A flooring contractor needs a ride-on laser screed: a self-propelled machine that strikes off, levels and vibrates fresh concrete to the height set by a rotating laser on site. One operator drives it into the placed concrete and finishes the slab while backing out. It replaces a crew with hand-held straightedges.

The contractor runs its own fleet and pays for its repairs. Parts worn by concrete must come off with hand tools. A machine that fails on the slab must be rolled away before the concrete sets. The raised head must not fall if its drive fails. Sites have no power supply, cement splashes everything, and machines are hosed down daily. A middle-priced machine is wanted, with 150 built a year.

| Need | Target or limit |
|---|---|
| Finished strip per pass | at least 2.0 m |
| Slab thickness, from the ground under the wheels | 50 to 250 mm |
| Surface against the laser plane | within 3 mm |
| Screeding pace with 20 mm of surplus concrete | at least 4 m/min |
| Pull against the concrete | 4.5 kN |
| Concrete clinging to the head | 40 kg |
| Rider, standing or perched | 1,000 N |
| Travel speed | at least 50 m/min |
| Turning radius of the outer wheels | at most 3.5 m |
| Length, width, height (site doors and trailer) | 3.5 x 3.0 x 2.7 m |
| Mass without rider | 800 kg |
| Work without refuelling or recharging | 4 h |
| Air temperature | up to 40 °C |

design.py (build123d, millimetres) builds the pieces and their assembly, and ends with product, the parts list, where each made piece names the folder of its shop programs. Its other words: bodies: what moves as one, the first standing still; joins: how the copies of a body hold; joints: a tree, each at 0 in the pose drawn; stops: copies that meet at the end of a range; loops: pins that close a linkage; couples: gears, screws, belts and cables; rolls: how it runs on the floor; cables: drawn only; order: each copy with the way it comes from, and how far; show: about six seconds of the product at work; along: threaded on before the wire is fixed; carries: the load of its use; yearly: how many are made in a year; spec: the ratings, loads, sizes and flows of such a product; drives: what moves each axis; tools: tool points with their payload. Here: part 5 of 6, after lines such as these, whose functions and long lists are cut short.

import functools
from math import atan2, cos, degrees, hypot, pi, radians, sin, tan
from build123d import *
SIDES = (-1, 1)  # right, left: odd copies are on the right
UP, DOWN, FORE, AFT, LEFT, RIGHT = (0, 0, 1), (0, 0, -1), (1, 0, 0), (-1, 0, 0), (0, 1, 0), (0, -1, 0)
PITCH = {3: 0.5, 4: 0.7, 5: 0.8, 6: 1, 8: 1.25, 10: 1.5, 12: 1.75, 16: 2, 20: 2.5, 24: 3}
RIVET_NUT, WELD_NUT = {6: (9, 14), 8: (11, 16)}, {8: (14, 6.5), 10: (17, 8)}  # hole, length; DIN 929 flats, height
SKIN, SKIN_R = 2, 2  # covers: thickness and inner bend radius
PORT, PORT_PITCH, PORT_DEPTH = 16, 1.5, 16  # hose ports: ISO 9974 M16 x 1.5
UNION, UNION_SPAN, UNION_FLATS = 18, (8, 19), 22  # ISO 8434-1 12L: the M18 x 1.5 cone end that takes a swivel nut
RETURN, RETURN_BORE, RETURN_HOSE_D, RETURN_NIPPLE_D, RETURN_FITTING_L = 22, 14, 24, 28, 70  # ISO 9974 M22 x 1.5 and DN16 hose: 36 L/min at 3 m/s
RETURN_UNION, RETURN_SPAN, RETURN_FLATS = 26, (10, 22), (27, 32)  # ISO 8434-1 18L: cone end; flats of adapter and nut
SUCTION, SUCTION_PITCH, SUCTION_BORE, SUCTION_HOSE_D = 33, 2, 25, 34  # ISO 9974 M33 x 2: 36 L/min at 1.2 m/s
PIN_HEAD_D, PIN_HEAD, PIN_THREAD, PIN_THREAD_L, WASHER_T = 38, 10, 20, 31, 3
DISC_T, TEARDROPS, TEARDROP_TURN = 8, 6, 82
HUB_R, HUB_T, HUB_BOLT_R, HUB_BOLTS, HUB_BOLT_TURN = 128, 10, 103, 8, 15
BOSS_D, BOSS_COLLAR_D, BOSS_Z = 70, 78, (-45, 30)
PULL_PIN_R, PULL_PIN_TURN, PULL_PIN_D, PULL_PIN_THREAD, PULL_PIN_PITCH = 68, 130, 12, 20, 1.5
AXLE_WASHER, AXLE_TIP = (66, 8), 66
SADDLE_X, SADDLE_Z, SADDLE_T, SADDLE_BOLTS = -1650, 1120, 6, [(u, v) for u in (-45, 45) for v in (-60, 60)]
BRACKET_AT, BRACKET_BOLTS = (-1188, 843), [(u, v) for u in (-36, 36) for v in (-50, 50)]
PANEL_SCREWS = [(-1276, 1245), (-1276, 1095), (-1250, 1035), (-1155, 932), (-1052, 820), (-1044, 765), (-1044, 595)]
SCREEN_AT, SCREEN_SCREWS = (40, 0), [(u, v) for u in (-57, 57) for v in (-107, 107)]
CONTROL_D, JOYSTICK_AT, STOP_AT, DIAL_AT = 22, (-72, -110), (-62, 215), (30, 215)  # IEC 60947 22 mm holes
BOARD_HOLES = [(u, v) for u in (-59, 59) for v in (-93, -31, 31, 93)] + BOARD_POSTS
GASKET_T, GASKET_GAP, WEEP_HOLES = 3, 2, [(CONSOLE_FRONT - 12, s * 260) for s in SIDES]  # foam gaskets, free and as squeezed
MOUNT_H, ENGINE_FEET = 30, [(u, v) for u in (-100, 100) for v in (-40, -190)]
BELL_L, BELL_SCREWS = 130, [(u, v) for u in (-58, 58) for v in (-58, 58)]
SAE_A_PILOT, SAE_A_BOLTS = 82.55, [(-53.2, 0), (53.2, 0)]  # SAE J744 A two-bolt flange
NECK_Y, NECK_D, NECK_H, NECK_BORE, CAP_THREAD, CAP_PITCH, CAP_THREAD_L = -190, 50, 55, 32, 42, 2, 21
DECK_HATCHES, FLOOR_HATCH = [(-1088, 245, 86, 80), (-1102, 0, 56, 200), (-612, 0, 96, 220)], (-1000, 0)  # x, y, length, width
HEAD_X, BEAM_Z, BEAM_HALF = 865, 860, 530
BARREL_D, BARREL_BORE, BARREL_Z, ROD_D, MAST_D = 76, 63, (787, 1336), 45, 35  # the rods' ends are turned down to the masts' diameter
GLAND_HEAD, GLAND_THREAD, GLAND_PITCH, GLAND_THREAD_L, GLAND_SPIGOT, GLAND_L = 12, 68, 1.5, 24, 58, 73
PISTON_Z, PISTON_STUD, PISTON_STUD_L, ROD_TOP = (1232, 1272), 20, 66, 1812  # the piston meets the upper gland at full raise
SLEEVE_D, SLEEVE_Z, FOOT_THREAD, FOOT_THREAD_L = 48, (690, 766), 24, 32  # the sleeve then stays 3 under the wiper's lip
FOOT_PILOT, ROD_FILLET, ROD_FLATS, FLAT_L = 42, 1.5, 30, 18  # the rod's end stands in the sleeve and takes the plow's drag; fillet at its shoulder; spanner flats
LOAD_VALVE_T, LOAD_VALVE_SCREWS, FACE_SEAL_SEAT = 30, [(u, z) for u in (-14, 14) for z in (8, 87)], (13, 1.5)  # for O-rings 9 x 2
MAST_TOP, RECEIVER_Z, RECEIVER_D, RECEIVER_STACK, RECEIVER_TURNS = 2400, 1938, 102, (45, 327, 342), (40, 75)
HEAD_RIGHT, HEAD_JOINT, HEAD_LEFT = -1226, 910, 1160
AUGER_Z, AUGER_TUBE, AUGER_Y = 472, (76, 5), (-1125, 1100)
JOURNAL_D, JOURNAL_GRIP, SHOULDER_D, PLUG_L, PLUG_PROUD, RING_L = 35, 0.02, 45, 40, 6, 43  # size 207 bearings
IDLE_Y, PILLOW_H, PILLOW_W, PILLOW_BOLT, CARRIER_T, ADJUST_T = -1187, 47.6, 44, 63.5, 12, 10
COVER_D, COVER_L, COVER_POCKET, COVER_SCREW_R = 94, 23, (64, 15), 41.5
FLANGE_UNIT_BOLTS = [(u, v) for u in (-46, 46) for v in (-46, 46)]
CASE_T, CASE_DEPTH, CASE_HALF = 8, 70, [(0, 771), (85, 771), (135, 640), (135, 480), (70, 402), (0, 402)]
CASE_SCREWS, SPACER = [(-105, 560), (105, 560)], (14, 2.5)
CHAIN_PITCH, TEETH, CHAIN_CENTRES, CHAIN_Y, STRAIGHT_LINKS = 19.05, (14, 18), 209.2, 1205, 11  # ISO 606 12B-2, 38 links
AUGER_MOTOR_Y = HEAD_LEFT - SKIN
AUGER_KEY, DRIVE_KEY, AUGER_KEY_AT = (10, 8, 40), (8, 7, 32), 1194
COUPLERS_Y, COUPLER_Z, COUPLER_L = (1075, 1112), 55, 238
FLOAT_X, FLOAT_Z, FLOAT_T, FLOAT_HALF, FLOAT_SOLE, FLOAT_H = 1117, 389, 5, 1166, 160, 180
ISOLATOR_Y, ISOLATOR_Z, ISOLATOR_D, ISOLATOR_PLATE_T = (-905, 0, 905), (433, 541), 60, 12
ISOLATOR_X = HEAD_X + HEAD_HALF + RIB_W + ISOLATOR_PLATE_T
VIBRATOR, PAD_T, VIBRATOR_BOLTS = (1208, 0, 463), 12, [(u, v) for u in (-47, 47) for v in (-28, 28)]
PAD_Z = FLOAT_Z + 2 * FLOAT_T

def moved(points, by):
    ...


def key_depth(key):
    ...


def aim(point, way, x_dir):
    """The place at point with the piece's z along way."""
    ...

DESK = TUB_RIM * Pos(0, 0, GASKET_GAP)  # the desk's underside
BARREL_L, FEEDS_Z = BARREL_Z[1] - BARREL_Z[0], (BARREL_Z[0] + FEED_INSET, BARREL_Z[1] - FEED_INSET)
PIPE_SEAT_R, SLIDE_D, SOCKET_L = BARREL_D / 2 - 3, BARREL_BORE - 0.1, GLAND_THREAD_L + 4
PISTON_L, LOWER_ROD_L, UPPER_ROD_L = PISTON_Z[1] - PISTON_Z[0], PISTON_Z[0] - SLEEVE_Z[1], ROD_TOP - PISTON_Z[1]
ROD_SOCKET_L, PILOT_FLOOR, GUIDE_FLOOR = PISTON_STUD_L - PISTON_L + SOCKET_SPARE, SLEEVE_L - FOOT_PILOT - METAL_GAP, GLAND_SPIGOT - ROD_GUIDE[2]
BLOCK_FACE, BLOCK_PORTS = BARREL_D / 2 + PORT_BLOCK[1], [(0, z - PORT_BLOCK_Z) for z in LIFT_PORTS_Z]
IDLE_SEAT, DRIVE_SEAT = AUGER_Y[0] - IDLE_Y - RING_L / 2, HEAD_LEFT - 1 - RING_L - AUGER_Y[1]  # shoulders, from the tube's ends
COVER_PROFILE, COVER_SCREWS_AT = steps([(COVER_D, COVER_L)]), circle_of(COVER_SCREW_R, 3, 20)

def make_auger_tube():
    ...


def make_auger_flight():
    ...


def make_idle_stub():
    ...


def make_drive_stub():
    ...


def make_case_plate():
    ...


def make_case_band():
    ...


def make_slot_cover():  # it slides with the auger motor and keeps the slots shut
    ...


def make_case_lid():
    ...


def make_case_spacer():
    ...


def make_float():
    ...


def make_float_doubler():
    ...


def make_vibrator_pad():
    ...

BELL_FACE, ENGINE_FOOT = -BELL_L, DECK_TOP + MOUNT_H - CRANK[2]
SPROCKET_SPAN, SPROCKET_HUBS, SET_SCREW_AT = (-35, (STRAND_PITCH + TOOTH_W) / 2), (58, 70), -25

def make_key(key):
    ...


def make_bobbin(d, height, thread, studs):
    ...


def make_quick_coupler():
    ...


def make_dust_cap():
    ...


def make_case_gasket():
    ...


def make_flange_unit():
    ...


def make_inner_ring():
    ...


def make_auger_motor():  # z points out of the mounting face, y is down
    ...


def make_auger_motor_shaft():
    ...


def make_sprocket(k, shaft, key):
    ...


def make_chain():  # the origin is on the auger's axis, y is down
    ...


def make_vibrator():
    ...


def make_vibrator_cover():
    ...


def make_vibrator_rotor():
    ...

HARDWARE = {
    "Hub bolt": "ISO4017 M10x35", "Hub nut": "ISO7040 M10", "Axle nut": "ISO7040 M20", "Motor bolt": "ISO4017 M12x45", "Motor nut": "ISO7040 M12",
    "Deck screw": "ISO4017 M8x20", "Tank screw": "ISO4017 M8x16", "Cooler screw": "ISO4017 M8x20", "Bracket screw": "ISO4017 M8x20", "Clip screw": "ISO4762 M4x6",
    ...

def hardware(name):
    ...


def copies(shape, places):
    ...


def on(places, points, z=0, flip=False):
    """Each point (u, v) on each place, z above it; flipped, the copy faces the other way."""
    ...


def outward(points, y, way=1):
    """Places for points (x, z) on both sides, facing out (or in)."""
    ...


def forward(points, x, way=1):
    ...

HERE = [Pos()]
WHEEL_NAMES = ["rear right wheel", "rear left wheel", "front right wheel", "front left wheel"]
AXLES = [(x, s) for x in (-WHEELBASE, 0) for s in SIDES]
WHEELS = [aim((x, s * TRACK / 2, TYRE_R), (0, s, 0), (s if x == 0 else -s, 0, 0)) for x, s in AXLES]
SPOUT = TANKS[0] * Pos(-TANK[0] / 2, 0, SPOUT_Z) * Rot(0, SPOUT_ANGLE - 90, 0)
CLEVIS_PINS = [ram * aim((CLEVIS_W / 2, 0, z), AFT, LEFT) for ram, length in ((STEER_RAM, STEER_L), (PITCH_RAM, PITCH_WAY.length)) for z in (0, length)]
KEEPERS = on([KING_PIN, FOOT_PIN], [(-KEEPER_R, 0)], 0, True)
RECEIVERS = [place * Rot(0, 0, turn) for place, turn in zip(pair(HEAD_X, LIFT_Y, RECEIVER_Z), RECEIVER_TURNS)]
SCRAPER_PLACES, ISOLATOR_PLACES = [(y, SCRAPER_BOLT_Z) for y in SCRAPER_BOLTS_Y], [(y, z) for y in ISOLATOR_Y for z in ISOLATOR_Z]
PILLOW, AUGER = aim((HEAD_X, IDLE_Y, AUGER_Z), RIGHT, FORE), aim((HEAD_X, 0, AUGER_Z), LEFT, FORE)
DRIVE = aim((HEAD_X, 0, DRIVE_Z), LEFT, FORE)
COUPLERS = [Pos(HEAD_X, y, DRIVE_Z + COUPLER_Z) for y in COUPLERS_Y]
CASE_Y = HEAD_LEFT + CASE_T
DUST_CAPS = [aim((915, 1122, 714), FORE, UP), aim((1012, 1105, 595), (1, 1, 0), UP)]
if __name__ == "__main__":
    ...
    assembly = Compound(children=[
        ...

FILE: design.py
        *copies(hardware("Cap screw"), on([PILLOW], COVER_SCREWS_AT, PILLOW_W / 2 + COVER_L)),  # Cap screw
        AUGER * Pos(0, 0, AUGER_Y[0]) * make_auger_tube(),  # Auger tube-1
        *copies(make_auger_flight(), [AUGER * Pos(0, 0, sum(AUGER_Y) / 2) * Rot(turn, 0, 0) for turn in (180, 0)]),  # Auger flight
        AUGER * Pos(0, 0, AUGER_Y[0]) * Rot(180, 0, 0) * make_idle_stub(),  # Idle stub-1
        AUGER * Pos(0, 0, AUGER_Y[1]) * make_drive_stub(),  # Drive stub-1
        AUGER * Pos(0, 0, HEAD_LEFT) * make_flange_unit(),  # Flange unit-1
        AUGER * Pos(0, 0, AUGER_Y[1] + DRIVE_SEAT + RING_L / 2) * make_inner_ring(),  # Flange ring-1
        Pos(HEAD_X, HEAD_LEFT + CASE_T / 2, AUGER_Z) * make_case_plate(),  # Case plate-1
        DRIVE * Pos(0, 0, AUGER_MOTOR_Y) * make_slot_cover(),  # Slot cover-1
        DRIVE * Pos(0, 0, AUGER_MOTOR_Y) * make_auger_motor(),  # Auger motor-1
        DRIVE * Pos(0, 0, AUGER_MOTOR_Y) * make_auger_motor_shaft(),  # Auger motor shaft-1

        *copies(hardware("Drive bolt"), on([AUGER], FLANGE_UNIT_BOLTS, CASE_Y) + on([DRIVE], SAE_A_BOLTS, CASE_Y)),  # Drive bolt
        *copies(hardware("Drive nut"), on([AUGER], FLANGE_UNIT_BOLTS, HEAD_LEFT - 18, True) + on([DRIVE], SAE_A_BOLTS, AUGER_MOTOR_Y - 18, True)),  # Drive nut
        DRIVE * Pos(25 / 2 - key_depth(DRIVE_KEY), 0, AUGER_KEY_AT) * make_key(DRIVE_KEY),  # Drive key-1
        AUGER * Pos(JOURNAL_D / 2 - key_depth(AUGER_KEY), 0, AUGER_KEY_AT) * make_key(AUGER_KEY),  # Auger key-1
        DRIVE * Pos(0, 0, CHAIN_Y) * make_sprocket(0, 25, DRIVE_KEY),  # Drive sprocket-1
        AUGER * Pos(0, 0, CHAIN_Y) * make_sprocket(1, JOURNAL_D, AUGER_KEY),  # Auger sprocket-1
        *copies(hardware("Set screw"), [shaft * aim((-d / 2 - 12, 0, CHAIN_Y + SET_SCREW_AT), AFT, UP) for shaft, d in ((DRIVE, 25), (AUGER, JOURNAL_D))]),  # Set screw
        AUGER * Pos(0, 0, CHAIN_Y) * make_chain(),  # Chain-1
        Pos(HEAD_X, CASE_Y + GASKET_T / 2, AUGER_Z) * make_case_gasket(),  # Case gasket-1
        *copies(make_case_band(), [Pos(HEAD_X, CASE_Y + (CASE_DEPTH + GASKET_GAP) / 2, AUGER_Z) * Rot(0, 0, turn) for turn in (0, 180)]),  # Case band
        Pos(HEAD_X, CASE_Y + CASE_DEPTH + SKIN / 2, AUGER_Z) * make_case_lid(),  # Case lid-1
        *copies(make_case_spacer(), [aim((HEAD_X + x, CASE_Y, z), LEFT, FORE) for x, z in CASE_SCREWS]),  # Case spacer
        *copies(hardware("Case screw"), [aim((HEAD_X + x, CASE_Y + CASE_DEPTH + SKIN, z), LEFT, FORE) for x, z in CASE_SCREWS]),  # Case screw
        *copies(make_quick_coupler(), COUPLERS),  # Quick coupler
        *copies(make_dust_cap(), DUST_CAPS),  # Dust cap
        *copies(make_bobbin(ISOLATOR_D, FLOAT_X - ISOLATOR_X, 10, (ISOLATOR_PLATE_T - 1, 25)), forward(ISOLATOR_PLACES, ISOLATOR_X)),  # Isolator
        Pos(FLOAT_X, 0, FLOAT_Z) * make_float(),  # Float-1
        Pos(FLOAT_X, 0, FLOAT_Z) * make_float_doubler(),  # Float doubler-1
        *copies(hardware("Float nut"), [aim((FLOAT_X + FLOAT_T * (1 if y else 2), y, z), FORE, LEFT) for y, z in ISOLATOR_PLACES]),  # Float nut
        Pos(*VIBRATOR[:2], PAD_Z) * make_vibrator_pad(),  # Vibrator pad-1
        Pos(*VIBRATOR) * make_vibrator(),  # Vibrator-1
        *copies(make_vibrator_cover(), outward([VIBRATOR[::2]], 60)),  # Vibrator cover
        Pos(*VIBRATOR) * make_vibrator_rotor(),  # Vibrator rotor-1
        *copies(hardware("Vibrator screw"), on(HERE, moved(VIBRATOR_BOLTS, VIBRATOR), PAD_Z + PAD_T + 10)),  # Vibrator screw
    ])


# Pieces

DARK, WHITE, WHEEL_GREY, BLUE, ZINC = "#29292b paint", "white paint", "#3b3b3b paint", "#1768ad paint", "zinc steel"
S235, S355, DC01 = "mild steel S235", "structural steel S355", "steel DC01"
TEMPERED = "alloy steel 42CrMo4"  # bought quenched and tempered: yields at 750 MPa in bars up to 40 mm, at 650 MPa in the lift rods' thicker ones
SHEET_ALLOY, BAR_ALLOY = "aluminium 5052-H32", "aluminium 6061-T6"
MADE = [
    (S235, DARK, ["Rear post", "Post cap", "Handle", "Base rail", "Deck rail", "Cross rail", "Hinge strut", "Step arm", "Step tube", "Footplate", "Saddle post",
                  "Saddle plate", "Saddle gusset", "Guard strip", "Side web", "Floor", "Bulkhead", "Oil tank base", "Fuel spout",
                  "Console arm", "Engine deck", "Battery tray", "Battery bar", "Tank base", "Filler neck", "Tank boss", "Suction boss", "Return boss", "Loom bracket", "Brace", "Splash plate",
                  "Bridge", "Lower pipe", "Upper pipe", "Port block", "Foot plate", "Foot gusset", "Foot cheek", "Foot bar", "Bearing carrier"]),
    (S355, DARK, ["Side plate", "Motor yoke", "Motor plate", "Axle gusset", "Hinge pad", "Spine cap", "Anchor pad", "Pitch pad", "Pin keeper",
                  "Front rail", "Front cross tube", "Front post", "Hinge lug", "Cylinder lug", "Axle tube", "Spine", "Junction plate", "Hinge tongue", "Steering bracket", "Arm seat", "Support arm", "Cross beam", "Beam cap", "Fork bar", "Pivot plate",
                  "Pivot gusset", "Pitch lever", "Pivot block", "Trunnion plate", "Trunnion cap", "Barrel", "Trunnion block", "Foot sleeve", "Foot tee", "Foot lug"]),
    (DC01, DARK, ["Tank shell", "Oil tank shell", "Oil tank front", "Tank back", "Fuel tank back", "Heat shield", "Hatch dam"]),
    (DC01, "steel", ["Tank baffle"]),
    (S235, "steel", ["Diffuser"]),
    (DC01, WHITE, ["Right panel", "Left panel", "Nose panel", "Hood lid", "Rear panel", "Console tub", "Console desk", "Deck cover", "Front guard"]),
    (S235, WHITE, ["Console side", "Centre section", "Right section", "Left section", "End cap", "Head flange", "End rib", "Isolator plate", "Foot doubler",
                   "Middle doubler", "Isolator web", "Plow gusset", "Wing base", "Wing", "Wing gusset", "Wing rib"]),
    (S235, "#38302b paint", ["Case plate", "Case band", "Case lid", "Case spacer", "Slot cover"]),
    (S235, "#66666a paint", ["Adjusting plate"]),
    (S235, "#8a8a88 paint", ["Auger tube", "Auger flight"]),
    (S355, "#8a8a88 paint", ["Idle stub", "Drive stub"]),
    ("wear steel 450 HB", "#8a8a88 paint", ["Plow", "Scraper"]),
    (S355, WHEEL_GREY, ["Hub boss", "Hub flange", "Free hub", "Free flange", "Drive boss", "Drive plate", "Axle washer"]),
    (SHEET_ALLOY, WHEEL_GREY, ["Wheel disc"]),
    ("aluminium 6063-T6", WHEEL_GREY, ["Rim"]),
    (SHEET_ALLOY, WHITE, ["Float", "Float doubler", "Vibrator pad"]),
    (BAR_ALLOY, DARK, ["Mast clamp", "Mast", "Bearing cover"]),
    (BAR_ALLOY, "aluminium", ["Manifold"]),
    (TEMPERED, ZINC, ["King pin", "Pitch pin", "Foot pin", "Clevis pin"]),
    (TEMPERED, "chrome", ["Lower rod", "Upper rod"]),
    ("ductile iron", DARK, ["Gland"]),
    ("ductile iron", "cast iron", ["Piston"]),
    ("FR4", "green plastic", ["Controller board"]),
]


def thread(d, start, end, male=False, pitch=None):
    return {"male": male, "d": d, "pitch": pitch or PITCH[d], "from": list(start), "to": list(end)}


def tapped(d, points, span):
    return [thread(d, (*p, span[0]), (*p, span[1])) for p in points]


def stud(d, start, end, pitch=None, male=True):
    return thread(d, (0, 0, start), (0, 0, end), male, pitch)


def unit(name, material, finish, grams, threads=()):
    return {"bought": name, "material": material, "finish": finish, "grams": grams, **({"threads": list(threads)} if threads else {})}


ENGINE_NAME = "V-twin petrol engine 688 cm3, 16 kW at 3600 rpm, electric start, 12 V 26 A charging, vapour canister in its air cleaner"
PUMP_NAME = "load-sensing piston pump 10 cm3, 20 bar margin, signal bleed, 180 bar cut-off, with 210 bar relief valve, SAE A"
WHEEL_MOTOR_NAME = "orbital hydraulic wheel motor 400 cm3 with taper roller bearings, case drain and a spring brake with its own release port"
AUGER_MOTOR_NAME = "orbital hydraulic motor BMR-100, SAE A flange"
VIBRATOR_NAME = "vibration motor 12 V 160 W, 2000 N at 4500 rpm"  # 75 Hz lies between the float's own modes at 55 and 105 Hz
RECEIVER_NAME = "360 degree laser receiver 12 V 3 W, mast mounted"
STEER_NAME, PITCH_NAME = [f"hydraulic cylinder {size} with 16 mm clevis ends and built-in counterbalance valves" for size in ("50/28 x 140", "40/22 x 55")]
BOX_NAME = "IP65 junction box 170 x 96 x 64 with terminals, glands and a metal socket"
VALVE_NAMES = [f"proportional 4/3 valve ISO 4401-03, {flow} L/min at 10 bar, A and B open to T in the centre, coils 12 V 18 W" for flow in (8, 20, 28)]
PORT_THREAD, CONTROL_THREAD = [stud(PORT, 0, -11, PORT_PITCH)], [stud(CONTROL_D, 0, -16, 1.5)]
BOUGHT = {
    "Tyre": unit("knobbly tyre 100/90-21 with its tube, foam-filled after fitting", "rubber NR", "#35332d rubber", 13500),
    "Wheel motor": unit(WHEEL_MOTOR_NAME, "cast iron", BLUE, 13500),
    "Wheel shaft": unit(WHEEL_MOTOR_NAME, "steel", "steel", 1400, [stud(PIN_THREAD, BOSS_Z[1] - 2, AXLE_TIP)]),
    "Axle key": unit("parallel key DIN 6885 A 10 x 8 x 63", "steel", "steel", 38),
    "Auger key": unit("parallel key DIN 6885 A 10 x 8 x 40", "steel", "steel", 24),
    "Drive key": unit("parallel key DIN 6885 A 8 x 7 x 32", "steel", "steel", 13),
    "Pull pin": unit("ring-pull index plunger M20 x 1.5 with rest position, hardened 12 mm pin", "steel", ZINC, 150, [stud(PULL_PIN_THREAD, 0, -HUB_T - DISC_T, PULL_PIN_PITCH)]),
    "Hub bush": unit("wrapped bronze bush ISO 3547 50 x 55 x 30", "phosphor bronze", "bronze", 105),
    "Pivot bearing": unit("sealed maintenance-free spherical plain bearing GE25, 25 x 42 x 20", "bearing steel 100Cr6", "steel", 115),
    "Bush": unit("self-lubricating flanged bronze bush ISO 4379 25 x 32 x 20", "phosphor bronze", "bronze", 60),
    "Steering barrel": unit(STEER_NAME, "steel", DARK, 4300),
    "Steering rod": unit(STEER_NAME, "steel", "chrome", 1900),
    "Pitch barrel": unit(PITCH_NAME, "steel", DARK, 2200),
    "Pitch rod": unit(PITCH_NAME, "steel", "chrome", 900),
    "Engine": unit(ENGINE_NAME, "aluminium", "aluminium", 35000, tapped(10, BELL_SCREWS, (0, 22))),
    "Engine cowl": unit(ENGINE_NAME, "PP", "black plastic", 5000),
    "Muffler": unit(ENGINE_NAME, "steel", "blackened steel", 4500),
    "Key switch": unit(ENGINE_NAME, "steel", "chrome", 150),
    "Crankshaft": unit(ENGINE_NAME, "steel", "steel", 1800),
    "Coupling": unit("flexible jaw coupling size 28 with clamp hubs, bores 25.4 and 19.05", "steel", "steel", 1300),
    "Bell housing": unit("pump bell housing, 1 inch engine face to SAE A", "aluminium", "aluminium", 2200, tapped(10, SAE_A_BOLTS, (BELL_FACE, BELL_FACE + 18))),
    "Pump": unit(PUMP_NAME, "cast iron", "black paint", 7500),
    "Pump shaft": unit(PUMP_NAME, "steel", "steel", 330),
    "Engine mount": unit("rubber bobbin mount 44 x 30, M8 studs", "rubber NR", "black rubber", 90, [stud(8, 0, -20), stud(8, MOUNT_H, MOUNT_H + 26)]),
    "Isolator": unit("rubber bobbin mount 60 x 70, M10 studs cut to length", "rubber NR", "black rubber", 300, [stud(10, 0, 1 - ISOLATOR_PLATE_T), stud(10, 70, 95)]),
    "Filler cap": unit("sealed filler cap M42 x 2 with FKM gasket", "PA6", "black plastic", 45, [stud(CAP_THREAD, -16, 0, CAP_PITCH, False)]),
    "Oil cap": unit("breather cap M42 x 2 with dipstick", "PA6", "black plastic", 70, [stud(CAP_THREAD, -16, 0, CAP_PITCH, False)]),
    "Fuel gauge": unit("sealed float fuel gauge M42 x 2", "PA6", "black plastic", 80, [stud(CAP_THREAD, -16, 0, CAP_PITCH, False)]),
    "Fuel valve": unit("angled fuel shut-off solenoid valve 12 V 6 W, shut without current, M16 x 1.5", "brass", "brass", 160, PORT_THREAD),
    "Fuel vent": unit("tank vent and roll-over valve M16 x 1.5, 1 mm orifice, 6 mm barb", "brass", "brass", 70, PORT_THREAD),
    "Battery": unit("lead-acid starter battery U1, 12 V 32 Ah", "PP", "black plastic", 10500),
    "Post clamp": unit("battery post clamp with insulating cover", "brass", "black plastic", 60),
    "Post fuse": unit("battery post clamp with starter stud, 60 A fuse and insulating cover", "brass", "red plastic", 90),
    "Oil cooler": unit("oil cooler 5 kW at 40 K with 3 bar bypass valve, 18L ports, inlet duct, thermal switches and fan 12 V 60 W", "aluminium", "black paint", 6500),
    "Oil filter": unit("spin-on return filter 20 micron, 60 L/min, head with 1.7 bar bypass valve and 18L ports", "aluminium", "#c9c9c9 paint", 1500, tapped(8, BRACKET_BOLTS, (0, 14))),
    "Fuse box": unit("sealed fuse box 12 V 60 A with key, stop, saddle, fan and vibrator relays, glands and brass inserts", "PA6-GF30", "black plastic", 700, tapped(8, BRACKET_BOLTS, (0, 14))),
    **{piece: unit(name, "cast iron", "blackened steel", 2000) for piece, name in zip(("Valve", "Travel valve", "Auger valve"), VALVE_NAMES)},
    "Compensator": unit("sandwich 2-way pressure compensator ISO 4401-03-03, 10 bar, with load shuttle and check to port X", "steel", ZINC, 1000),
    "Flow divider": unit("traction valve block 40 L/min: 50:50 flow divider with bypass orifice, counterbalance valves, brake shuttle, tow valve and brake hand pump", "aluminium", "aluminium", 3400),
    "Load valve": unit("flange-mounted double counterbalance valve 20 L/min, set to 210 bar, ports M16 x 1.5", "steel", DARK, 750,
                       [thread(PORT, (0, BLOCK_FACE + LOAD_VALVE_T, z), (0, BLOCK_FACE + LOAD_VALVE_T - PORT_DEPTH, z), False, PORT_PITCH) for x, z in BLOCK_PORTS]),
    "Valve distributor": unit("IP67 distribution box, 12 ways and a trunk", "PA6-GF30", "black plastic", 300),
    "Port adapter": unit("male stud coupling ISO 8434-1 12L, M16 x 1.5 with ISO 9974 seal", "steel", ZINC, 40, [*PORT_THREAD, stud(UNION, *UNION_SPAN, PORT_PITCH)]),
    "Hose fitting": unit("crimped hose end with swivel nut DKOL 12L, M18 x 1.5", "steel", ZINC, 70, [stud(UNION, UNION_SPAN[0] + 2, UNION_SPAN[1], PORT_PITCH, False)]),
    "Return adapter": unit("male stud coupling ISO 8434-1 18L, M22 x 1.5 with ISO 9974 seal", "steel", ZINC, 75, [stud(RETURN, 0, -13, PORT_PITCH), stud(RETURN_UNION, *RETURN_SPAN, PORT_PITCH)]),
    "Return fitting": unit("crimped hose end DN16 with swivel nut DKOL 18L, M26 x 1.5", "steel", ZINC, 170, [stud(RETURN_UNION, RETURN_SPAN[0] + 2, RETURN_SPAN[1], PORT_PITCH, False)]),
    "Suction fitting": unit("crimped hose end DN25, M33 x 2 male", "steel", ZINC, 330, [stud(SUCTION, 0, -18, SUCTION_PITCH)]),
    "Deck rivet nut": unit("flush-head rivet nut M8 x 16", "steel", ZINC, 5, [stud(8, -7, -16, male=False)]),
    "Cover rivet nut": unit("flush-head rivet nut M6 x 14", "steel", ZINC, 3, [stud(6, -7, -14, male=False)]),
    "Weld nut": unit("hexagon weld nut DIN 929 M8", S235, "steel", 6, [stud(8, 0, WELD_NUT[8][1], male=False)]),
    "Foot nut": unit("hexagon weld nut DIN 929 M10", S235, "steel", 10, [stud(10, 0, WELD_NUT[10][1], male=False)]),
    "Cable clip": unit("rubber-lined cable clamp DIN 3016, 10 x 9", "steel", ZINC, 5),
    "Lead clip": unit("rubber-lined cable clamp DIN 3016, 5 x 9", "steel", ZINC, 4),
    "Loom clip": unit("rubber-lined cable clamp DIN 3016, 14 x 9", "steel", ZINC, 6),
    **{f"{name} hatch strip": unit(f"grommet strip for 5 mm plate, {2 * (length + width) - 34} long", "rubber EPDM", "black rubber", round((length + width) / 12))
       for name, (x, y, length, width) in zip(("Pump", "Battery", "Hinge"), DECK_HATCHES)},
    "Port plug": unit("sealing plug M16 x 1.5", "steel", ZINC, 25, PORT_THREAD),
    "Quick coupler": unit("hydraulic quick coupling ISO 7241-A with hose end, M16 x 1.5", "steel", ZINC, 520, PORT_THREAD),
    "Dust cap": unit("coupling dust cap on a tether", "PVC", "#b5271c plastic", 15),
    "Junction box": unit(BOX_NAME, "ABS", "white plastic", 420),
    "Lid screw": unit(BOX_NAME, "stainless steel 304", "steel", 1),
    "Box socket": unit(BOX_NAME, "brass", "chrome", 60),
    "Tilt sensor": unit("damped inclinometer IP69K, wall mounting, 10 degrees each way, 12 V 0.5 W, 0.5 to 4.5 V", "aluminium", "black paint", 150),
    "Receiver base": unit(RECEIVER_NAME, "aluminium", "aluminium", 800, [thread(8, (RECEIVER_D / 2, 0, RECEIVER_STACK[0] / 2), (MAST_D / 2, 0, RECEIVER_STACK[0] / 2))]),
    "Receiver window": unit(RECEIVER_NAME, "PC", "#4a0a14 plastic", 1300),
    "Receiver cap": unit(RECEIVER_NAME, "aluminium", "aluminium", 250),
    "Clamp lever": unit("adjustable clamp lever M8 x 40", "zinc", "black paint", 95, [stud(8, 0, -40)]),
    "Mast plug": unit("ribbed tube plug 35", "TPE", "black rubber", 10),
    "Grip": unit("handlebar grip 22 x 90", "rubber", "black rubber", 40),
    "Hood knob": unit("star knob 32 with stud M6 x 12", "PA6", "black plastic", 16, [stud(6, 0, -12)]),
    "Grommet": unit("cable grommet 25 x 16 with a sealing membrane", "rubber", "black rubber", 4),
    "Deck grommet": unit("cable grommet 25 x 16 for 5 mm plate, with a sealing membrane", "rubber NBR", "black rubber", 5),
    "Desk gasket": unit("self-adhesive closed-cell EPDM foam gasket strip, 3 thick", "foam", "black rubber", 16),
    "Case gasket": unit("self-adhesive closed-cell NBR foam gasket strip 10 x 3", "foam", "black rubber", 6),
    "Screen": unit("7 inch touch screen 12 V 6 W", "ABS", "black plastic", 650, tapped(4, SCREEN_SCREWS, (0, 9))),
    "Joystick": unit("two-axis Hall joystick 5 V, two opposed channels an axis, 22 mm bush", "PA6", "black plastic", 70, CONTROL_THREAD),
    "Stop button": unit("latching emergency stop button 22 mm, 2 NC 10 A", "PA6", "red plastic", 60, CONTROL_THREAD),
    "Speed dial": unit("potentiometer dial 22 mm, 5 k", "PA6", "black plastic", 40, CONTROL_THREAD),
    "Selector": unit("three-position selector switch 22 mm", "PA6", "black plastic", 45, CONTROL_THREAD),
    "Bezel nut": unit("panel nut M22 x 1.5", "PA6", "black plastic", 3, [stud(CONTROL_D, 0, 6, 1.5, False)]),
    "Wiper": unit("rod wiper 45 x 53 x 6, 9 over its lip", "rubber NBR", "black rubber", 5),
    "Rod seal": unit("polyurethane U-cup rod seal 45 x 55 x 7", "TPU", "#2a6fb0 rubber", 6),
    "Back-up ring": unit("endless polyurethane back-up ring 57.2 x 63 x 1.4, 55 Shore D", "TPU", "#2a6fb0 rubber", 1),
    "Piston seal": unit("PTFE glide ring with NBR energiser 63 x 52 x 4.2", "rubber NBR", "black rubber", 6),
    "Rod guide": unit("PTFE-lined wrapped bush ISO 3547 45 x 50 x 30", "steel", "steel", 84),
    "Piston guide": unit("bronze-filled PTFE guide strip 9.5 x 2.5, cut from the roll for a 63 bore", "PTFE", "#6b5a3c plastic", 13),
    "Pillow block": unit("pillow block bearing UCP207, cover type with a tapped housing", "cast iron", DARK, 1350, tapped(5, COVER_SCREWS_AT, (PILLOW_W / 2, PILLOW_W / 2 - 10))),
    "Pillow ring": unit("pillow block bearing UCP207, cover type with a tapped housing", "bearing steel 100Cr6", "steel", 280),
    "Jack screw": unit("socket head cap screw M10 x 110, threaded up to its head", "steel", "blackened steel", 68, [stud(10, 0, -110)]),
    "Pillow washer": unit("hardened washer for slots DIN 6340, 13 x 35 x 5", "steel", "blackened steel", 33),
    "Flange unit": unit("flange bearing UCF207", "cast iron", DARK, 1250),
    "Flange ring": unit("flange bearing UCF207", "bearing steel 100Cr6", "steel", 280),
    "Auger motor": unit(AUGER_MOTOR_NAME, "cast iron", BLUE, 6500,
                        [thread(PORT, (0, -COUPLER_Z, y - AUGER_MOTOR_Y), (0, PORT_DEPTH - COUPLER_Z, y - AUGER_MOTOR_Y), False, PORT_PITCH) for y in COUPLERS_Y]),
    "Auger motor shaft": unit(AUGER_MOTOR_NAME, "steel", "steel", 500),
    "Drive sprocket": unit("sprocket 12B-2, 14 teeth, bore 25 keyed", "steel", "blackened steel", 1150, [thread(8, (-SPROCKET_HUBS[0] / 2, 0, SET_SCREW_AT), (-12.5, 0, SET_SCREW_AT))]),
    "Auger sprocket": unit("sprocket 12B-2, 18 teeth, bore 35 keyed", "steel", "blackened steel", 1800, [thread(8, (-SPROCKET_HUBS[1] / 2, 0, SET_SCREW_AT), (-17.5, 0, SET_SCREW_AT))]),
    "Chain": unit("roller chain 12B-2, 38 links, run in semi-fluid grease", "steel", "steel", 1750),
    "Vibrator": unit(VIBRATOR_NAME, "aluminium", "#e8471f paint", 3600),
    "Vibrator cover": unit(VIBRATOR_NAME, "steel", "#e8471f paint", 240),
    "Vibrator rotor": unit(VIBRATOR_NAME, "steel", "steel", 700),
    "Saddle": unit("perch saddle on a steel pan, with presence switch", "foam", "black plastic", 2200, tapped(8, SADDLE_BOLTS, (0, 16))),
}
PLANNED_THREADS = {
    "Barrel": [stud(GLAND_THREAD, a, b, GLAND_PITCH, False) for a, b in ((0, SOCKET_L), (BARREL_L, BARREL_L - SOCKET_L))],
    "Gland": [stud(GLAND_THREAD, GLAND_HEAD, GLAND_HEAD + GLAND_THREAD_L, GLAND_PITCH)],
    "Lower rod": [stud(FOOT_THREAD, -FOOT_PILOT, -FOOT_PILOT - FOOT_THREAD_L), stud(PISTON_STUD, LOWER_ROD_L + PISTON_L - 6, LOWER_ROD_L + PISTON_STUD_L)],
    "Upper rod": [stud(PISTON_STUD, 0, ROD_SOCKET_L, male=False)],
    "Foot sleeve": [stud(FOOT_THREAD, PILOT_FLOOR, 0, male=False)],
}
PIECES = {name: {"folder": name.lower().replace(" ", "_"), "material": material, "finish": finish} for material, finish, names in MADE for name in names}
PIECES |= BOUGHT | {name: {"bought": designation} for name, designation in HARDWARE.items()}
for piece in ("Foot screw", "Pivot screw", "Cap screw", "Vibrator screw"):
    PIECES[piece]["finish"] = ZINC
for piece, threads in PLANNED_THREADS.items():
    PIECES[piece]["threads"] = threads


# Order of assembly

def n(name, first=1, last=None):
    """Copies first to last of a piece."""
    return [f"{name}-{k}" for k in range(first, (last or first) + 1)]


def put(names, way=UP, travel=150):
    return {"put": names, "from": list(way), "travel": travel}


def led(names, *path):
    return {"put": names, "path": [list(move) for move in path]}


def start(names):
    return {"put": names}


def sides(name, each=1, first=1, way=1, travel=150):
    """The right copies, then the left ones, each from its own side (or from the middle)."""
    return [put(n(name, first + k * each, first + k * each + each - 1), (0, s * way, 0), travel) for k, s in enumerate(SIDES)]


def group(name, steps_aside):
    return {"group": name, "steps": steps_aside}


def aside(name, steps_aside, way=UP, travel=300):
    return [group(name, steps_aside), put(["@" + name], way, travel)]


def way_of(place, sign=1):
    return tuple(round(sign * v, 4) for v in Plane(place).z_dir)


def members(order):
    return [name for step in order for name in (members(step["steps"]) if "steps" in step else step["put"]) if name[0] != "@"]


def hose_steps(first, last, way, travel=40):
    return [put(n("Port adapter", first, last), way, travel), put(n("Hose fitting", first, last), way, travel)]


def wheel_steps(k):
    out = (0, AXLES[k - 1][1], 0)
    back = (0, -out[1], 0)
    bolts = (HUB_BOLTS * (k - 1) + 1, HUB_BOLTS * k)
    if k < 3:
        driver, pin = aside(f"driver {k}", [start(n("Drive boss", k)), put(n("Drive plate", k), back)], out), [put(n("Pull pin", k), out, 60)]
        hub = [start(n("Free hub", k)), put(n("Free flange", k), back), put(n("Hub bush", k), out, 40)]
    else:
        driver, pin, hub = [], [], [start(n("Hub boss", k - 2)), put(n("Hub flange", k - 2), back)]
    return [group(f"wheel motor {k}", [start(n("Wheel motor", k) + n("Wheel shaft", k))]), led([f"@wheel motor {k}"], Vector(back) * 183, (0, 0, -250)), put(n("Motor bolt", 4 * k - 3, 4 * k), out, 60),
            put(n("Motor nut", 4 * k - 3, 4 * k), back, 200),
            put(n("Axle key", k), tuple(round(v) for v in Plane(WHEELS[k - 1]).x_dir), 20), *driver,
            *aside(f"wheel {k}", [start(n("Rim", k)), put(n("Wheel disc", k), out), {"put": n("Tyre", k), "in_place": "opened"},  # levered over the flange from the well
                                  *aside(f"hub {k}", hub, out), put(n("Hub bolt", *bolts), out, 60), put(n("Hub nut", *bolts), back, 40), *pin], out),
            put(n("Axle washer", k), out, 60), put(n("Axle nut", k), out, 60)]


def lift_steps(k):
    inward, both = (0, -SIDES[k - 1], 0), (2 * k - 1, 2 * k)
    gland = lambda g: [start(n("Gland", g)), {"put": n("Back-up ring", g), "in_place": "opened"}, {"put": n("Gland seal", g) + n("Rod seal", g), "in_place": "opened"},
                       put(n("Rod guide", g), (DOWN, UP)[g % 2], 60), put(n("Wiper", g), (DOWN, UP)[1 - g % 2], 20)]
    return [start(n("Barrel", k)), put(n("Trunnion block", k), DOWN, 250),
            *aside(f"ports {k}", [start(n("Port block", k)), put(n("Lower pipe", k), DOWN, 30), put(n("Upper pipe", k), UP, 30)], inward, 60),
            *aside(f"rod {k}", [start(n("Piston", k)), {"put": n("Piston seal", k), "in_place": "opened"}, {"put": n("Piston guide", *both), "in_place": "wound"},
                                 put(n("Stud seal", k), DOWN, 20), put(n("Lower rod", k), DOWN), put(n("Upper rod", k))], UP, 700),
            *aside(f"lower gland {k}", gland(both[0]), DOWN, 200), *aside(f"upper gland {k}", gland(both[1]), UP, 600),
            *aside(f"load valve {k}", [start(n("Load valve", k)), put(n("Face seal", *both), (0, -inward[1], 0), 20)], inward, 40),
            put(n("Load valve screw", 4 * k - 3, 4 * k), inward, 50), *hose_steps(15 + 2 * k, 16 + 2 * k, inward)]


def trunnion_steps(k):
    way = (FORE, AFT)[k % 2]
    return [*aside(f"trunnion {k}", [start(n("Trunnion plate", k)), put(n("Trunnion cap", k), way, 40), put(n("Bush", 2 + k), (-way[0], 0, 0), 40)], way, 60),
            put(n("Trunnion bolt", 4 * k - 3, 4 * k), way, 40)]


def box_steps(k):
    return [*aside(f"junction box {k}", [start(n("Junction box", k) + n("Lid screw", 4 * k - 3, 4 * k) + n("Box socket", k))], UP, 150), put(n("Box screw", 2 * k - 1, 2 * k), UP, 40)]


def pin_steps(k, way):
    return [put(n("Pin washer", k), way, 50), put(n("Pin nut", k), way, 50)]


def keeper_steps(k):
    """The nut is tightened against a spanner on the flats; then the pin is turned to its keeper."""
    return [put(n("Pin keeper", k), way_of(KEEPERS[k - 1]), 30), put(n("Keeper screw", 2 * k - 1, 2 * k), way_of(KEEPERS[k - 1]), 30)]


def clevis_steps(k):
    return [put(n("Clevis pin", k), way_of(CLEVIS_PINS[k - 1], -1), 55), put(n("Pin clip", k), tuple(round(-v, 4) for v in Plane(CLEVIS_PINS[k - 1]).x_dir), 25)]


REAR_FRAME = [
    start(n("Cross rail")), *sides("Rear post"), put(n("Cross rail", 6), AFT), put(n("Base rail", 1, 2), FORE), put(n("Cross rail", 2, 3), DOWN),
    put(n("Step arm", 1, 2), AFT), put(n("Step tube"), AFT), put(n("Footplate")), put(n("Saddle post")), put(n("Saddle plate")), *sides("Saddle gusset"),
    *aside("floor", [start(n("Floor")), put(n("Weld nut", 1, 4), DOWN, 20), put(n("Battery tray"))], UP, 150), put(n("Hinge strut", 1, 2)), put(n("Cross rail", 5)),
    *sides("Deck rail"), put(n("Cross rail", 4)), put(n("Loom bracket"), LEFT), *sides("Side web"), *sides("Side plate"), put(n("Motor yoke", 1, 2), DOWN),
    put(n("Bulkhead"), FORE), put(n("Hinge pad"), FORE), put(n("Hinge lug", 1, 2) + n("Cylinder lug"), FORE), *sides("Console arm", way=-1), put(n("Post cap", 1, 2)), put(n("Handle", 1, 2)),
    put(n("Deck rivet nut", 1, 6), UP, 30), put(n("Cover rivet nut", 1, 6), AFT, 30), {"put": n("Grommet", 3), "in_place": "opened"}]
ENGINE_STEPS = [
    *aside("engine", [start(n("Engine") + n("Engine cowl") + n("Muffler") + n("Key switch") + n("Crankshaft"))]), put(n("Coupling"), LEFT), put(n("Bell housing"), LEFT),
    put(n("Bell screw", 1, 4), LEFT, 50), *aside("pump", [start(n("Pump") + n("Pump shaft"))], LEFT, 100), put(n("Pump screw", 1, 2), LEFT, 40)]
OIL_TANK = [
    start(n("Oil tank shell")), put(n("Filler neck", 2)),
    *aside("oil tank front", [start(n("Oil tank front")), put(n("Tank boss", 2, 3) + n("Suction boss") + n("Return boss"), AFT), put(n("Diffuser"), FORE)], AFT), put(n("Tank back"), FORE),
    *aside("oil tank base", [start(n("Oil tank base")), put(n("Tank baffle")), put(n("Tank boss", 5), DOWN)], DOWN), put(n("Port plug", 4), DOWN, 30)]
FUEL_TANK = [
    start(n("Tank shell")), put(n("Filler neck") + n("Tank boss", 4)), put(n("Tank back", 2), FORE), put(n("Fuel tank back"), AFT), put(n("Tank base"), DOWN), put(n("Tank boss"), DOWN),
    put(n("Fuel spout"), AFT), put(n("Filler neck", 3), way_of(SPOUT), 30), put(n("Fuel vent"), UP, 30)]
POWER_UNIT = [
    *aside("oil tank", OIL_TANK, UP, 900), put(n("Tank screw", 5, 8), UP, 40), put(n("Suction fitting"), AFT, 30),
    *[led(n(small, 1, 2) + n(large, 2), (-130, 0, 0), (0, 0, 900)) for small, large in (("Port adapter", "Return adapter"), ("Hose fitting", "Return fitting"))],
    group("deck", [start(n("Engine deck")), put(n("Weld nut", 5, 14), DOWN, 20), put(n("Heat shield")), put(n("Hatch dam"))]), led(["@deck"], (0, 0, 54), (340, 0, 0), (0, 0, 800)), put(n("Deck screw", 1, 6), UP, 40),
    {"put": [f"{name} hatch strip-1" for name in ("Pump", "Battery", "Hinge")] + n("Deck grommet"), "in_place": "opened"},
    put(n("Cable clip", 1, 2) + n("Loom clip", 1, 2), UP, 40), put(n("Clip screw", 1, 4), UP, 30), put(n("Engine mount", 1, 4), UP, 40),
    put(n("Oil filter"), UP, 250), put(n("Fuse box"), UP, 250), *sides("Bracket screw", 4, travel=40),
    group("fuel tank", FUEL_TANK), led(["@fuel tank"], (0, 0, 16), (-225, 0, 0), (0, 900, 0)), put(n("Tank screw", 1, 4), UP, 40), led(n("Fuel valve"), (0, 0, -20), (-160, 0, 0), (0, -500, 0)),
    group("power pack", ENGINE_STEPS), led(["@power pack"], (0, 0, 40), (300, 0, 0), (0, 0, 800)),
    led(n("Engine nut", 1, 2), (0, 0, 16), (-100, 0, 0), (0, 0, 300)), led(n("Engine nut", 3, 4), (0, 0, 16), (200, 0, 0), (0, 0, 400)),
    put(n("Fuel gauge"), UP, 30), put(n("Oil cap"), UP, 200), put(n("Filler cap"), way_of(SPOUT), 30), put(n("Oil cooler")), put(n("Cooler screw", 1, 2), UP, 40),
    # the battery goes in last, from behind, as it does when it is changed
    group("battery", [start(n("Battery")), put(n("Post clamp") + n("Post fuse"), UP, 30)]), led(["@battery"], (0, 0, 10), (-290, 0, 0), (0, 0, 60), (0, 700, 0)),
    led(n("Battery bar"), (0, 0, 5), (-320, 0, 0), (0, 700, 0)), put(n("Battery rod", 1, 2), DOWN, 200), put(n("Battery nut", 1, 2), DOWN, 80)]
FRONT_FRAME = [
    start(n("Spine")), put(n("Spine cap"), AFT), put(n("Hinge tongue"), DOWN), put(n("Hinge tongue", 2)), put(n("Axle tube"), FORE), put(n("Anchor pad"), RIGHT),
    put(n("Junction plate"), DOWN), put(n("Junction plate", 2)), put(n("Steering bracket"), RIGHT),
    *sides("Motor plate"), put(n("Axle gusset") + n("Axle gusset", 3), AFT, 30), put(n("Axle gusset", 2) + n("Axle gusset", 4), FORE, 30),
    put(n("Front rail", 1, 2)), put(n("Front post", 1, 2), FORE), *sides("Brace", way=-1), put(n("Front cross tube", 1, 2)), *sides("Splash plate", way=-1),
    put(n("Pitch pad") + n("Guard strip"), FORE), put(n("Cylinder lug", 2), FORE), *sides("Arm seat"), put(n("Bridge")), put(n("Bush"), DOWN, 40), put(n("Bush", 2), UP, 40),
    put(n("Cover rivet nut", 7, 10), UP, 30), put(n("Valve distributor"), UP, 80), put(n("Box screw", 7, 8), FORE, 30),
    *aside("manifold", [start(n("Manifold")), put(n("Compensator", 1, 6)), put(n("Valve", 1, 4) + n("Travel valve") + n("Auger valve")), put(n("Valve screw", 1, 24), UP, 120),
                        put(n("Port plug"), RIGHT, 40), put(n("Port plug", 2, 3), LEFT, 40), *hose_steps(3, 14, FORE), *hose_steps(15, 16, RIGHT),
                        put(n("Return adapter"), LEFT, 40), put(n("Return fitting"), LEFT, 40)]),
    put(n("Manifold screw", 1, 4)), put(n("Flow divider"), DOWN), put(n("Divider screw", 1, 2), DOWN, 80), *box_steps(1)]
ARMS = [*sides("Support arm"), *sides("Arm bolt", 4, travel=60), *sides("Arm nut", 4, way=-1, travel=40), *sides("Pitch pin", way=-1, travel=80), *pin_steps(2, RIGHT), *pin_steps(3, LEFT)]
PIVOTS = [step for k in (1, 2) for step in aside(f"pivot {k}", [start(n("Pivot block", k)), put(n("Pivot bearing", k), (0, SIDES[k - 1], 0), 40)], (0, -SIDES[k - 1], 0), 100)]
CROSS_BEAM = [
    *aside("cross beam", [start(n("Cross beam")), *sides("Beam cap"), put(n("Fork bar") + n("Fork bar", 3) + n("Pivot plate", 1, 2), AFT), put(n("Pitch lever"), way_of(Rot(0, 225, 0))),
                          put(n("Fork bar", 2) + n("Fork bar", 4), FORE), put(n("Pivot gusset", 1, 2))], FORE, 500),
    put(n("Pivot screw", 1, 8), FORE, 40), *box_steps(2), put(n("Lead clip", 1, 2), UP, 30), put(n("Clip screw", 5, 6), UP, 30), put(n("Lead clip", 3), LEFT, 30), put(n("Clip screw", 7), LEFT, 30)]
TILT_STEPS = [put(n("Tilt sensor"), LEFT, 60), put(n("Box screw", 5, 6), LEFT, 40)]
RIGHT_FOOT = [*aside("right foot", [start(n("Foot tee")), put(n("Foot sleeve")), put(n("Bush", 7), AFT, 40), put(n("Bush", 8), FORE, 40)], DOWN, 100)]
LEFT_FOOT = [*aside("left foot", [start(n("Foot bar")), put(n("Foot sleeve", 2))], DOWN, 100)]
FOOT_BRACKETS = [
    *aside("right bracket", [start(n("Foot plate")), put(n("Foot lug", 1, 2)), put(n("Foot gusset", 1, 2))], DOWN, 120), put(n("Foot pin"), AFT, 220), *pin_steps(4, FORE), *keeper_steps(2),
    *aside("left bracket", [start(n("Foot plate", 2)), put(n("Foot cheek", 1, 2))], DOWN, 120), put(n("Cheek bolt", 1, 2), RIGHT), put(n("Cheek nut", 1, 2), LEFT, 50)]

HEAD_STEPS = [
    start(n("Centre section")), put(n("Foot nut", 1, 12), DOWN, 20), put(n("Plow gusset", 1, 4), DOWN),
    put(n("Head flange", 1, 4) + n("Middle doubler") + n("Foot doubler", 1, 2)), put(n("Isolator web"), FORE), put(n("Isolator plate", 1, 3), FORE),
    *aside("right end", [start(n("Right section")), put(n("Head flange", 5) + n("End rib")), put(n("End cap"), RIGHT)], RIGHT),
    *aside("left end", [start(n("Left section")), put(n("Head flange", 6)), put(n("Case plate"), LEFT)], LEFT),
    *sides("Flange screw", 3, travel=50), *sides("Flange nut", 3, way=-1, travel=30), put(n("Scraper"), DOWN),
    *aside("wing", [start(n("Wing base")), put(n("Wing"), FORE), put(n("Wing gusset"), FORE), put(n("Wing rib"), FORE)], FORE, 100), put(n("Blade bolt", 1, 9), AFT, 40), put(n("Blade nut", 1, 9), FORE, 20),
    *aside("carrier", [start(n("Bearing carrier")), put(n("Stud", 1, 4), UP, 30), put(n("Stud nut", 1, 4), UP, 60)], DOWN, 200),
    group("auger", [start(n("Auger tube")), *sides("Auger flight", travel=1200), put(n("Idle stub"), RIGHT), put(n("Drive stub"), LEFT),
                    *aside("flange bearing", [start(n("Flange unit") + n("Flange ring"))], LEFT, 120)]),
    led(["@auger"], (0, -70, 0), (0, 0, -200)), put(n("Drive bolt", 1, 4), LEFT, 50),
    *[led(n("Drive nut", k, k + 1), (0, -20, 0), (x, 0, 0), (0, 0, -250)) for k, x in ((1, -45), (3, 45))],
    put(n("Adjusting plate"), UP, 60), put(n("Dome nut", 1, 4), UP, 40), *aside("jacks", [start(n("Jack screw", 1, 2)), put(n("Jack nut", 1, 2), DOWN, 120)]),
    *aside("pillow block", [start(n("Pillow block") + n("Pillow ring"))], RIGHT, 100), led(n("Pillow washer", 1, 2), (0, 0, -3), (0, -100, 0)), put(n("Pillow bolt", 1, 2), DOWN, 50),
    put(n("Bearing cover"), RIGHT), put(n("Cap screw", 1, 3), RIGHT, 50),
    *aside("auger motor", [start(n("Auger motor") + n("Auger motor shaft")), put(n("Slot cover"), LEFT, 70)], RIGHT, 70), put(n("Drive bolt", 5, 6), LEFT, 50), put(n("Drive nut", 5, 6), RIGHT, 30),
    put(n("Drive key") + n("Auger key"), FORE, 20),
    put(n("Drive sprocket") + n("Auger sprocket"), LEFT, 60), put(n("Set screw", 1, 2), AFT, 30), {"put": n("Chain"), "in_place": "wound"}, put(n("Case gasket"), LEFT, 80),
    *aside("chain cover", [start(n("Case lid")), put(n("Case spacer", 1, 2), RIGHT), put(n("Case band"), FORE), put(n("Case band", 2), AFT)], LEFT), put(n("Case screw", 1, 2), LEFT, 100),
    put(n("Quick coupler", 1, 2), UP, 40), put(n("Dust cap", 1, 2)), put(n("Plow"), AFT), put(n("Blade bolt", 10, 15), AFT, 40), put(n("Blade nut", 10, 15), FORE, 30),
    put(n("Isolator", 1, 6), FORE, 40), *aside("float", [start(n("Float")), put(n("Float doubler"), LEFT, 1400), put(n("Vibrator pad"))], FORE, 60), put(n("Float nut", 1, 6), FORE, 30),
    *aside("vibrator", [start(n("Vibrator") + n("Vibrator cover", 1, 2) + n("Vibrator rotor"))]), put(n("Vibrator screw", 1, 4), UP, 200)]


def mast_steps(k):
    return [put(n("Mast clamp", k)), put(n("Mast", k)), put(n("Clamp screw", k) + n("Clamp lever", k), (0, SIDES[k - 1], 0), 70),
            *aside(f"receiver {k}", [start(n("Receiver base", k) + n("Receiver window", k) + n("Receiver cap", k))], UP, 500),
            put(n("Clamp lever", 2 + k), tuple(round(v, 4) for v in Plane(RECEIVERS[k - 1]).x_dir), 60), put(n("Mast plug", k), UP, 30)]


DESK_UP, DESK_DOWN = way_of(DESK), way_of(DESK, -1)
COVERS = [
    *aside("hood shell", [start(n("Nose panel")), put(n("Right panel"), RIGHT), put(n("Left panel"), LEFT), put(n("Panel nut", 1, 4), DOWN, 20), put(n("Panel nut", 5, 10), AFT, 20)], UP, 1100),
    *sides("Panel screw", len(PANEL_SCREWS), travel=20), put(n("Bulkhead screw", 1, 6), FORE, 40), put(n("Hood lid"), FORE, 900), put(n("Hood knob", 1, 4), UP, 40),
    led(n("Rear panel"), (0, 0, 40), (-130, 0, 0), (0, 0, 1000)), put(n("Rear screw", 1, 6), AFT, 30),
    group("console", [start(n("Console tub")),
                       *aside("right console side", [start(n("Console side")), put(n("Weld nut", 15, 18), LEFT, 20)], RIGHT),
                       *aside("left console side", [start(n("Console side", 2)), put(n("Weld nut", 19, 22), RIGHT, 20)], LEFT), put(n("Standoff", 1, len(BOARD_HOLES)), DOWN, 20),
                       *[led(n("Desk nut", k, k + 3), Vector(DESK_DOWN) * 10, (x, 0, 0), (0, 0, 200)) for k, x in ((1, 60), (5, -60))],
                       {"put": n("Grommet", 1, 2), "in_place": "opened"}, led(n("Controller board"), (0, 0, 5), (-25, 0, 0), (0, 0, 200)), put(n("Board screw", 1, len(BOARD_HOLES)), UP, 20), put(n("Desk gasket"), DESK_UP, 30),
                       *aside("desk", [start(n("Console desk")), put(n("Screen") + n("Joystick") + n("Stop button") + n("Speed dial") + n("Selector", 1, 4), DESK_UP, 60),
                                       put(n("Screen screw", 1, 4) + n("Bezel nut", 1, 7), DESK_DOWN, 60)], DESK_UP, 80), put(n("Desk screw", 1, 8), DESK_UP, 30)]),
    led(["@console"], (200, 0, 0), (0, 0, 200)), *sides("Console screw", 4, travel=30), *sides("Grip", way=-1, travel=110), put(n("Saddle")), put(n("Saddle screw", 1, 4), DOWN, 40)]
DECK_COVER = [put(n("Deck cover"), UP, 300), put(n("Cover screw", 1, 4), UP, 30)]
GUARD = [put(n("Front guard"), FORE, 60), put(n("Guard screw", 1, 2), FORE, 30)]
ORDER = [
    *aside("rear frame", REAR_FRAME), *aside("front frame", FRONT_FRAME, FORE), put(n("King pin"), UP, 220), *pin_steps(1, DOWN), *keeper_steps(1), *POWER_UNIT, *GUARD,
    *aside("steering cylinder", [start(n("Steering barrel") + n("Steering rod"))], RIGHT, 200), *clevis_steps(1), *clevis_steps(2), *COVERS,
    *[step for k in (1, 2, 3, 4) for step in wheel_steps(k)], *ARMS, *PIVOTS, *CROSS_BEAM,
    *aside("pitch cylinder", [start(n("Pitch barrel") + n("Pitch rod"))], DOWN, 150), *clevis_steps(3), *clevis_steps(4),
    *aside("right lift", lift_steps(1) + RIGHT_FOOT, RIGHT), *aside("left lift", lift_steps(2) + LEFT_FOOT, LEFT), *[step for k in (1, 2, 3, 4) for step in trunnion_steps(k)],
    *FOOT_BRACKETS, group("head", HEAD_STEPS), led(["@head"], (0, 0, -170), (800, 0, 0)), led(n("Foot screw", 1, 12), (0, 0, 125), (400, 0, 0)), *TILT_STEPS, *mast_steps(1), *mast_steps(2), *DECK_COVER]


# Bodies and joins

def wheel_body(k):
    return [name for name in members(wheel_steps(k)) if not name.startswith(("Wheel motor", "Motor"))]


def rod_body(k):
    return [f"{name}-{k}" for name in ("Piston", "Piston seal", "Stud seal", "Lower rod", "Upper rod")] + n("Piston guide", 2 * k - 1, 2 * k) + members(mast_steps(k) + (RIGHT_FOOT, LEFT_FOOT)[k - 1])


def without(names, *others):
    return [name for name in names if not any(name in other for other in others)]


AUGER_BODY = [f"{name}-1" for name in ("Auger tube", "Idle stub", "Drive stub", "Pillow ring", "Flange ring", "Auger key", "Auger sprocket")] + n("Auger flight", 1, 2) + n("Set screw", 2)
DRIVE_BODY = [f"{name}-1" for name in ("Auger motor shaft", "Drive key", "Drive sprocket", "Set screw")]
BODIES = {
    "rear frame": members(REAR_FRAME),
    "crankshaft": n("Crankshaft") + n("Coupling") + n("Pump shaft"),
    "front frame": members(FRONT_FRAME + ARMS + GUARD + DECK_COVER + clevis_steps(1) + clevis_steps(3)) + n("Wheel motor", 3, 4) + n("Motor bolt", 9, 16) + n("Motor nut", 9, 16),
    **{name: wheel_body(k + 1) for k, name in enumerate(WHEEL_NAMES)},
    "steering barrel": n("Steering barrel"), "steering rod": n("Steering rod"), "pitch barrel": n("Pitch barrel"), "pitch rod": n("Pitch rod"),
    "cross beam": members(PIVOTS + CROSS_BEAM + clevis_steps(4) + [step for k in (1, 2, 3, 4) for step in trunnion_steps(k)]),
    "right barrel": without(members(lift_steps(1)), rod_body(1)), "left barrel": without(members(lift_steps(2)), rod_body(2)), "right rod": rod_body(1),
    "head": without(members(HEAD_STEPS + FOOT_BRACKETS + TILT_STEPS), AUGER_BODY, DRIVE_BODY, n("Vibrator rotor")) + rod_body(2) + n("Foot screw", 1, 12),
    "auger": AUGER_BODY, "auger drive": DRIVE_BODY, "vibrator rotor": n("Vibrator rotor"),
}


def joined(how, text):
    """Joins from lines "Piece-1: other, other"."""
    return [[first.strip(), other.strip(), how] for line in text.strip().splitlines() for first, others in [line.split(":")] for other in others.split(",")]


# MIG fillet and seam welds; covers, tanks and aluminium are TIG welded, and nuts projection welded. The left foot's cheeks are welded with its bar between them.
JOINS = [
    *[join for k in (1, 2) for join in joined("weld", f"""
        Rear post-{k}: Cross rail-1, Cross rail-6, Base rail-{k}, Deck rail-{k}, Side plate-{k}, Console arm-{k}, Post cap-{k}
        Base rail-{k}: Cross rail-2, Cross rail-3, Floor-1, Bulkhead-1
        Deck rail-{k}: Cross rail-4, Cross rail-5, Bulkhead-1
        Step arm-{k}: Cross rail-1, Step tube-1, Footplate-1
        Hinge strut-{k}: Cross rail-3, Cross rail-5, Bulkhead-1
        Side web-{k}: Base rail-{k}, Deck rail-{k}
        Motor yoke-{k}: Rear post-{k}, Base rail-{k}, Side plate-{k}
        Hinge lug-{k}: Hinge pad-1
        Junction plate-{k}: Axle tube-1, Spine-1, Anchor pad-1
        Handle-{k}: Post cap-{k}
        Saddle gusset-{k}: Saddle post-1, Saddle plate-1
        Hub boss-{k}: Hub flange-{k}
        Free hub-{k}: Free flange-{k}
        Drive boss-{k}: Drive plate-{k}
        Console side-{k}: Console tub-1
        Hinge tongue-{k}: Spine-1, Spine cap-1
        Motor plate-{k}: Axle tube-1, Front rail-{k}
        Front rail-{k}: Front post-{k}, Brace-{k}, Front cross tube-1, Splash plate-{k}
        Front post-{k}: Brace-{k}, Front cross tube-2, Splash plate-{k}, Arm seat-{k}
        Arm seat-{k}: Bridge-1
        Cross beam-1: Beam cap-{k}, Fork bar-{2 * k - 1}, Fork bar-{2 * k}, Pivot plate-{k}, Pivot gusset-{k}
        Pivot gusset-{k}: Pivot plate-{k}
        Barrel-{k}: Trunnion block-{k}, Port block-{k}
        Foot plate-1: Foot lug-{k}, Foot gusset-{k}
        Foot lug-{k}: Foot gusset-{k}
        Foot plate-2: Foot cheek-{k}
        Centre section-1: Head flange-{k}, Head flange-{k + 2}, Foot doubler-{k}
        Case lid-1: Case band-{k}, Case spacer-{k}""")],
    *[join for k in (1, 2, 3, 4) for join in joined("weld", f"""
        Rim-{k}: Wheel disc-{k}
        Axle gusset-{k}: Axle tube-1, Motor plate-{(k + 1) // 2}
        Centre section-1: Plow gusset-{k}
        Trunnion cap-{k}: Trunnion plate-{k}""")],
    *joined("weld", """
        Bulkhead-1: Cross rail-3, Cross rail-5, Hinge pad-1
        Hinge pad-1: Cylinder lug-1
        Floor-1: Battery tray-1
        Deck rail-2: Loom bracket-1
        Tank shell-1: Filler neck-1, Tank boss-4
        Tank back-2: Tank shell-1, Tank base-1
        Fuel tank back-1: Tank shell-1, Tank base-1, Fuel spout-1
        Tank base-1: Tank shell-1, Tank boss-1
        Fuel spout-1: Filler neck-3
        Oil tank front-1: Oil tank shell-1, Oil tank base-1, Tank boss-2, Tank boss-3, Return boss-1, Diffuser-1, Suction boss-1
        Oil tank base-1: Oil tank shell-1, Tank back-1, Tank baffle-1, Tank boss-5
        Oil tank shell-1: Tank back-1, Filler neck-2
        Engine deck-1: Heat shield-1, Hatch dam-1
        Heat shield-1: Hatch dam-1
        Nose panel-1: Right panel-1, Left panel-1
        Spine-1: Axle tube-1, Spine cap-1
        Anchor pad-1: Axle tube-1, Spine-1, Steering bracket-1
        Pitch pad-1: Front cross tube-2, Cylinder lug-2
        Cross beam-1: Pitch lever-1
        Foot tee-1: Foot sleeve-1
        Foot bar-1: Foot sleeve-2
        Saddle post-1: Step tube-1, Saddle plate-1
        Guard strip-1: Front post-1
        Middle doubler-1: Centre section-1, Isolator web-1
        Isolator web-1: Isolator plate-2
        Head flange-3: Isolator plate-1
        Head flange-4: Isolator plate-3
        Right section-1: Head flange-5, End rib-1, End cap-1
        Left section-1: Head flange-6, Case plate-1
        Wing base-1: Wing-1, Wing gusset-1, Wing rib-1
        Wing-1: Wing gusset-1, Wing rib-1
        Auger tube-1: Auger flight-1, Auger flight-2, Idle stub-1, Drive stub-1
        Case band-1: Case band-2
        Float doubler-1: Float-1, Vibrator pad-1"""),
    *[[f"{pipe}-{k}", f"{end}-{k}", "solder"] for k in (1, 2) for pipe in ("Lower pipe", "Upper pipe") for end in ("Barrel", "Port block")],  # silver brazed by torch
    *[[f"Weld nut-{k + 1}", sheet, "weld"] for k, sheet in enumerate(4 * n("Floor") + 10 * n("Engine deck") + sorted(4 * n("Console side", 1, 2)))],
    *[[name, "Centre section-1", "weld"] for name in n("Foot nut", 1, 12)],
    *[[f"Deck rivet nut-{k + 1}", rail, "crimp"] for k, rail in enumerate(3 * n("Deck rail", 1, 2))],
    *[[f"Cover rivet nut-{k + 1}", member, "crimp"] for k, member in enumerate(sorted(3 * n("Rear post", 1, 2)) + 2 * n("Front rail", 1, 2))],
    *[[f"Bush-{k + 1}", seat, "press"] for k, seat in enumerate(n("Hinge tongue", 1, 2) + n("Trunnion cap", 1, 4) + 2 * n("Foot tee"))],
    *joined("glue", "Desk gasket-1: Console tub-1\nCase gasket-1: Case plate-1"),
    *[[f"{a}-{k}", f"{b}-{k}", "press"] for k in (1, 2, 3, 4) for a, b in (("Wiper", "Gland"), ("Rod seal", "Gland"), ("Rod guide", "Gland"))],  # the rod seal is squeezed in its groove
    *[[f"Tyre-{k}", f"Rim-{k}", "press"] for k in (1, 2, 3, 4)],  # the filling holds the beads on their seats
    *[[f"{a}-{k}", f"{b}-{k}", "press"] for k in (1, 2) for a, b in (("Grip", "Handle"), ("Mast plug", "Mast"), ("Hub bush", "Free hub"), ("Pivot bearing", "Pivot block"))],
    *[[f"Panel nut-{k + 1}", f"{side} panel-1", "press"] for k, side in enumerate(2 * ["Right"] + 2 * ["Left"] + 3 * ["Right"] + 3 * ["Left"])],
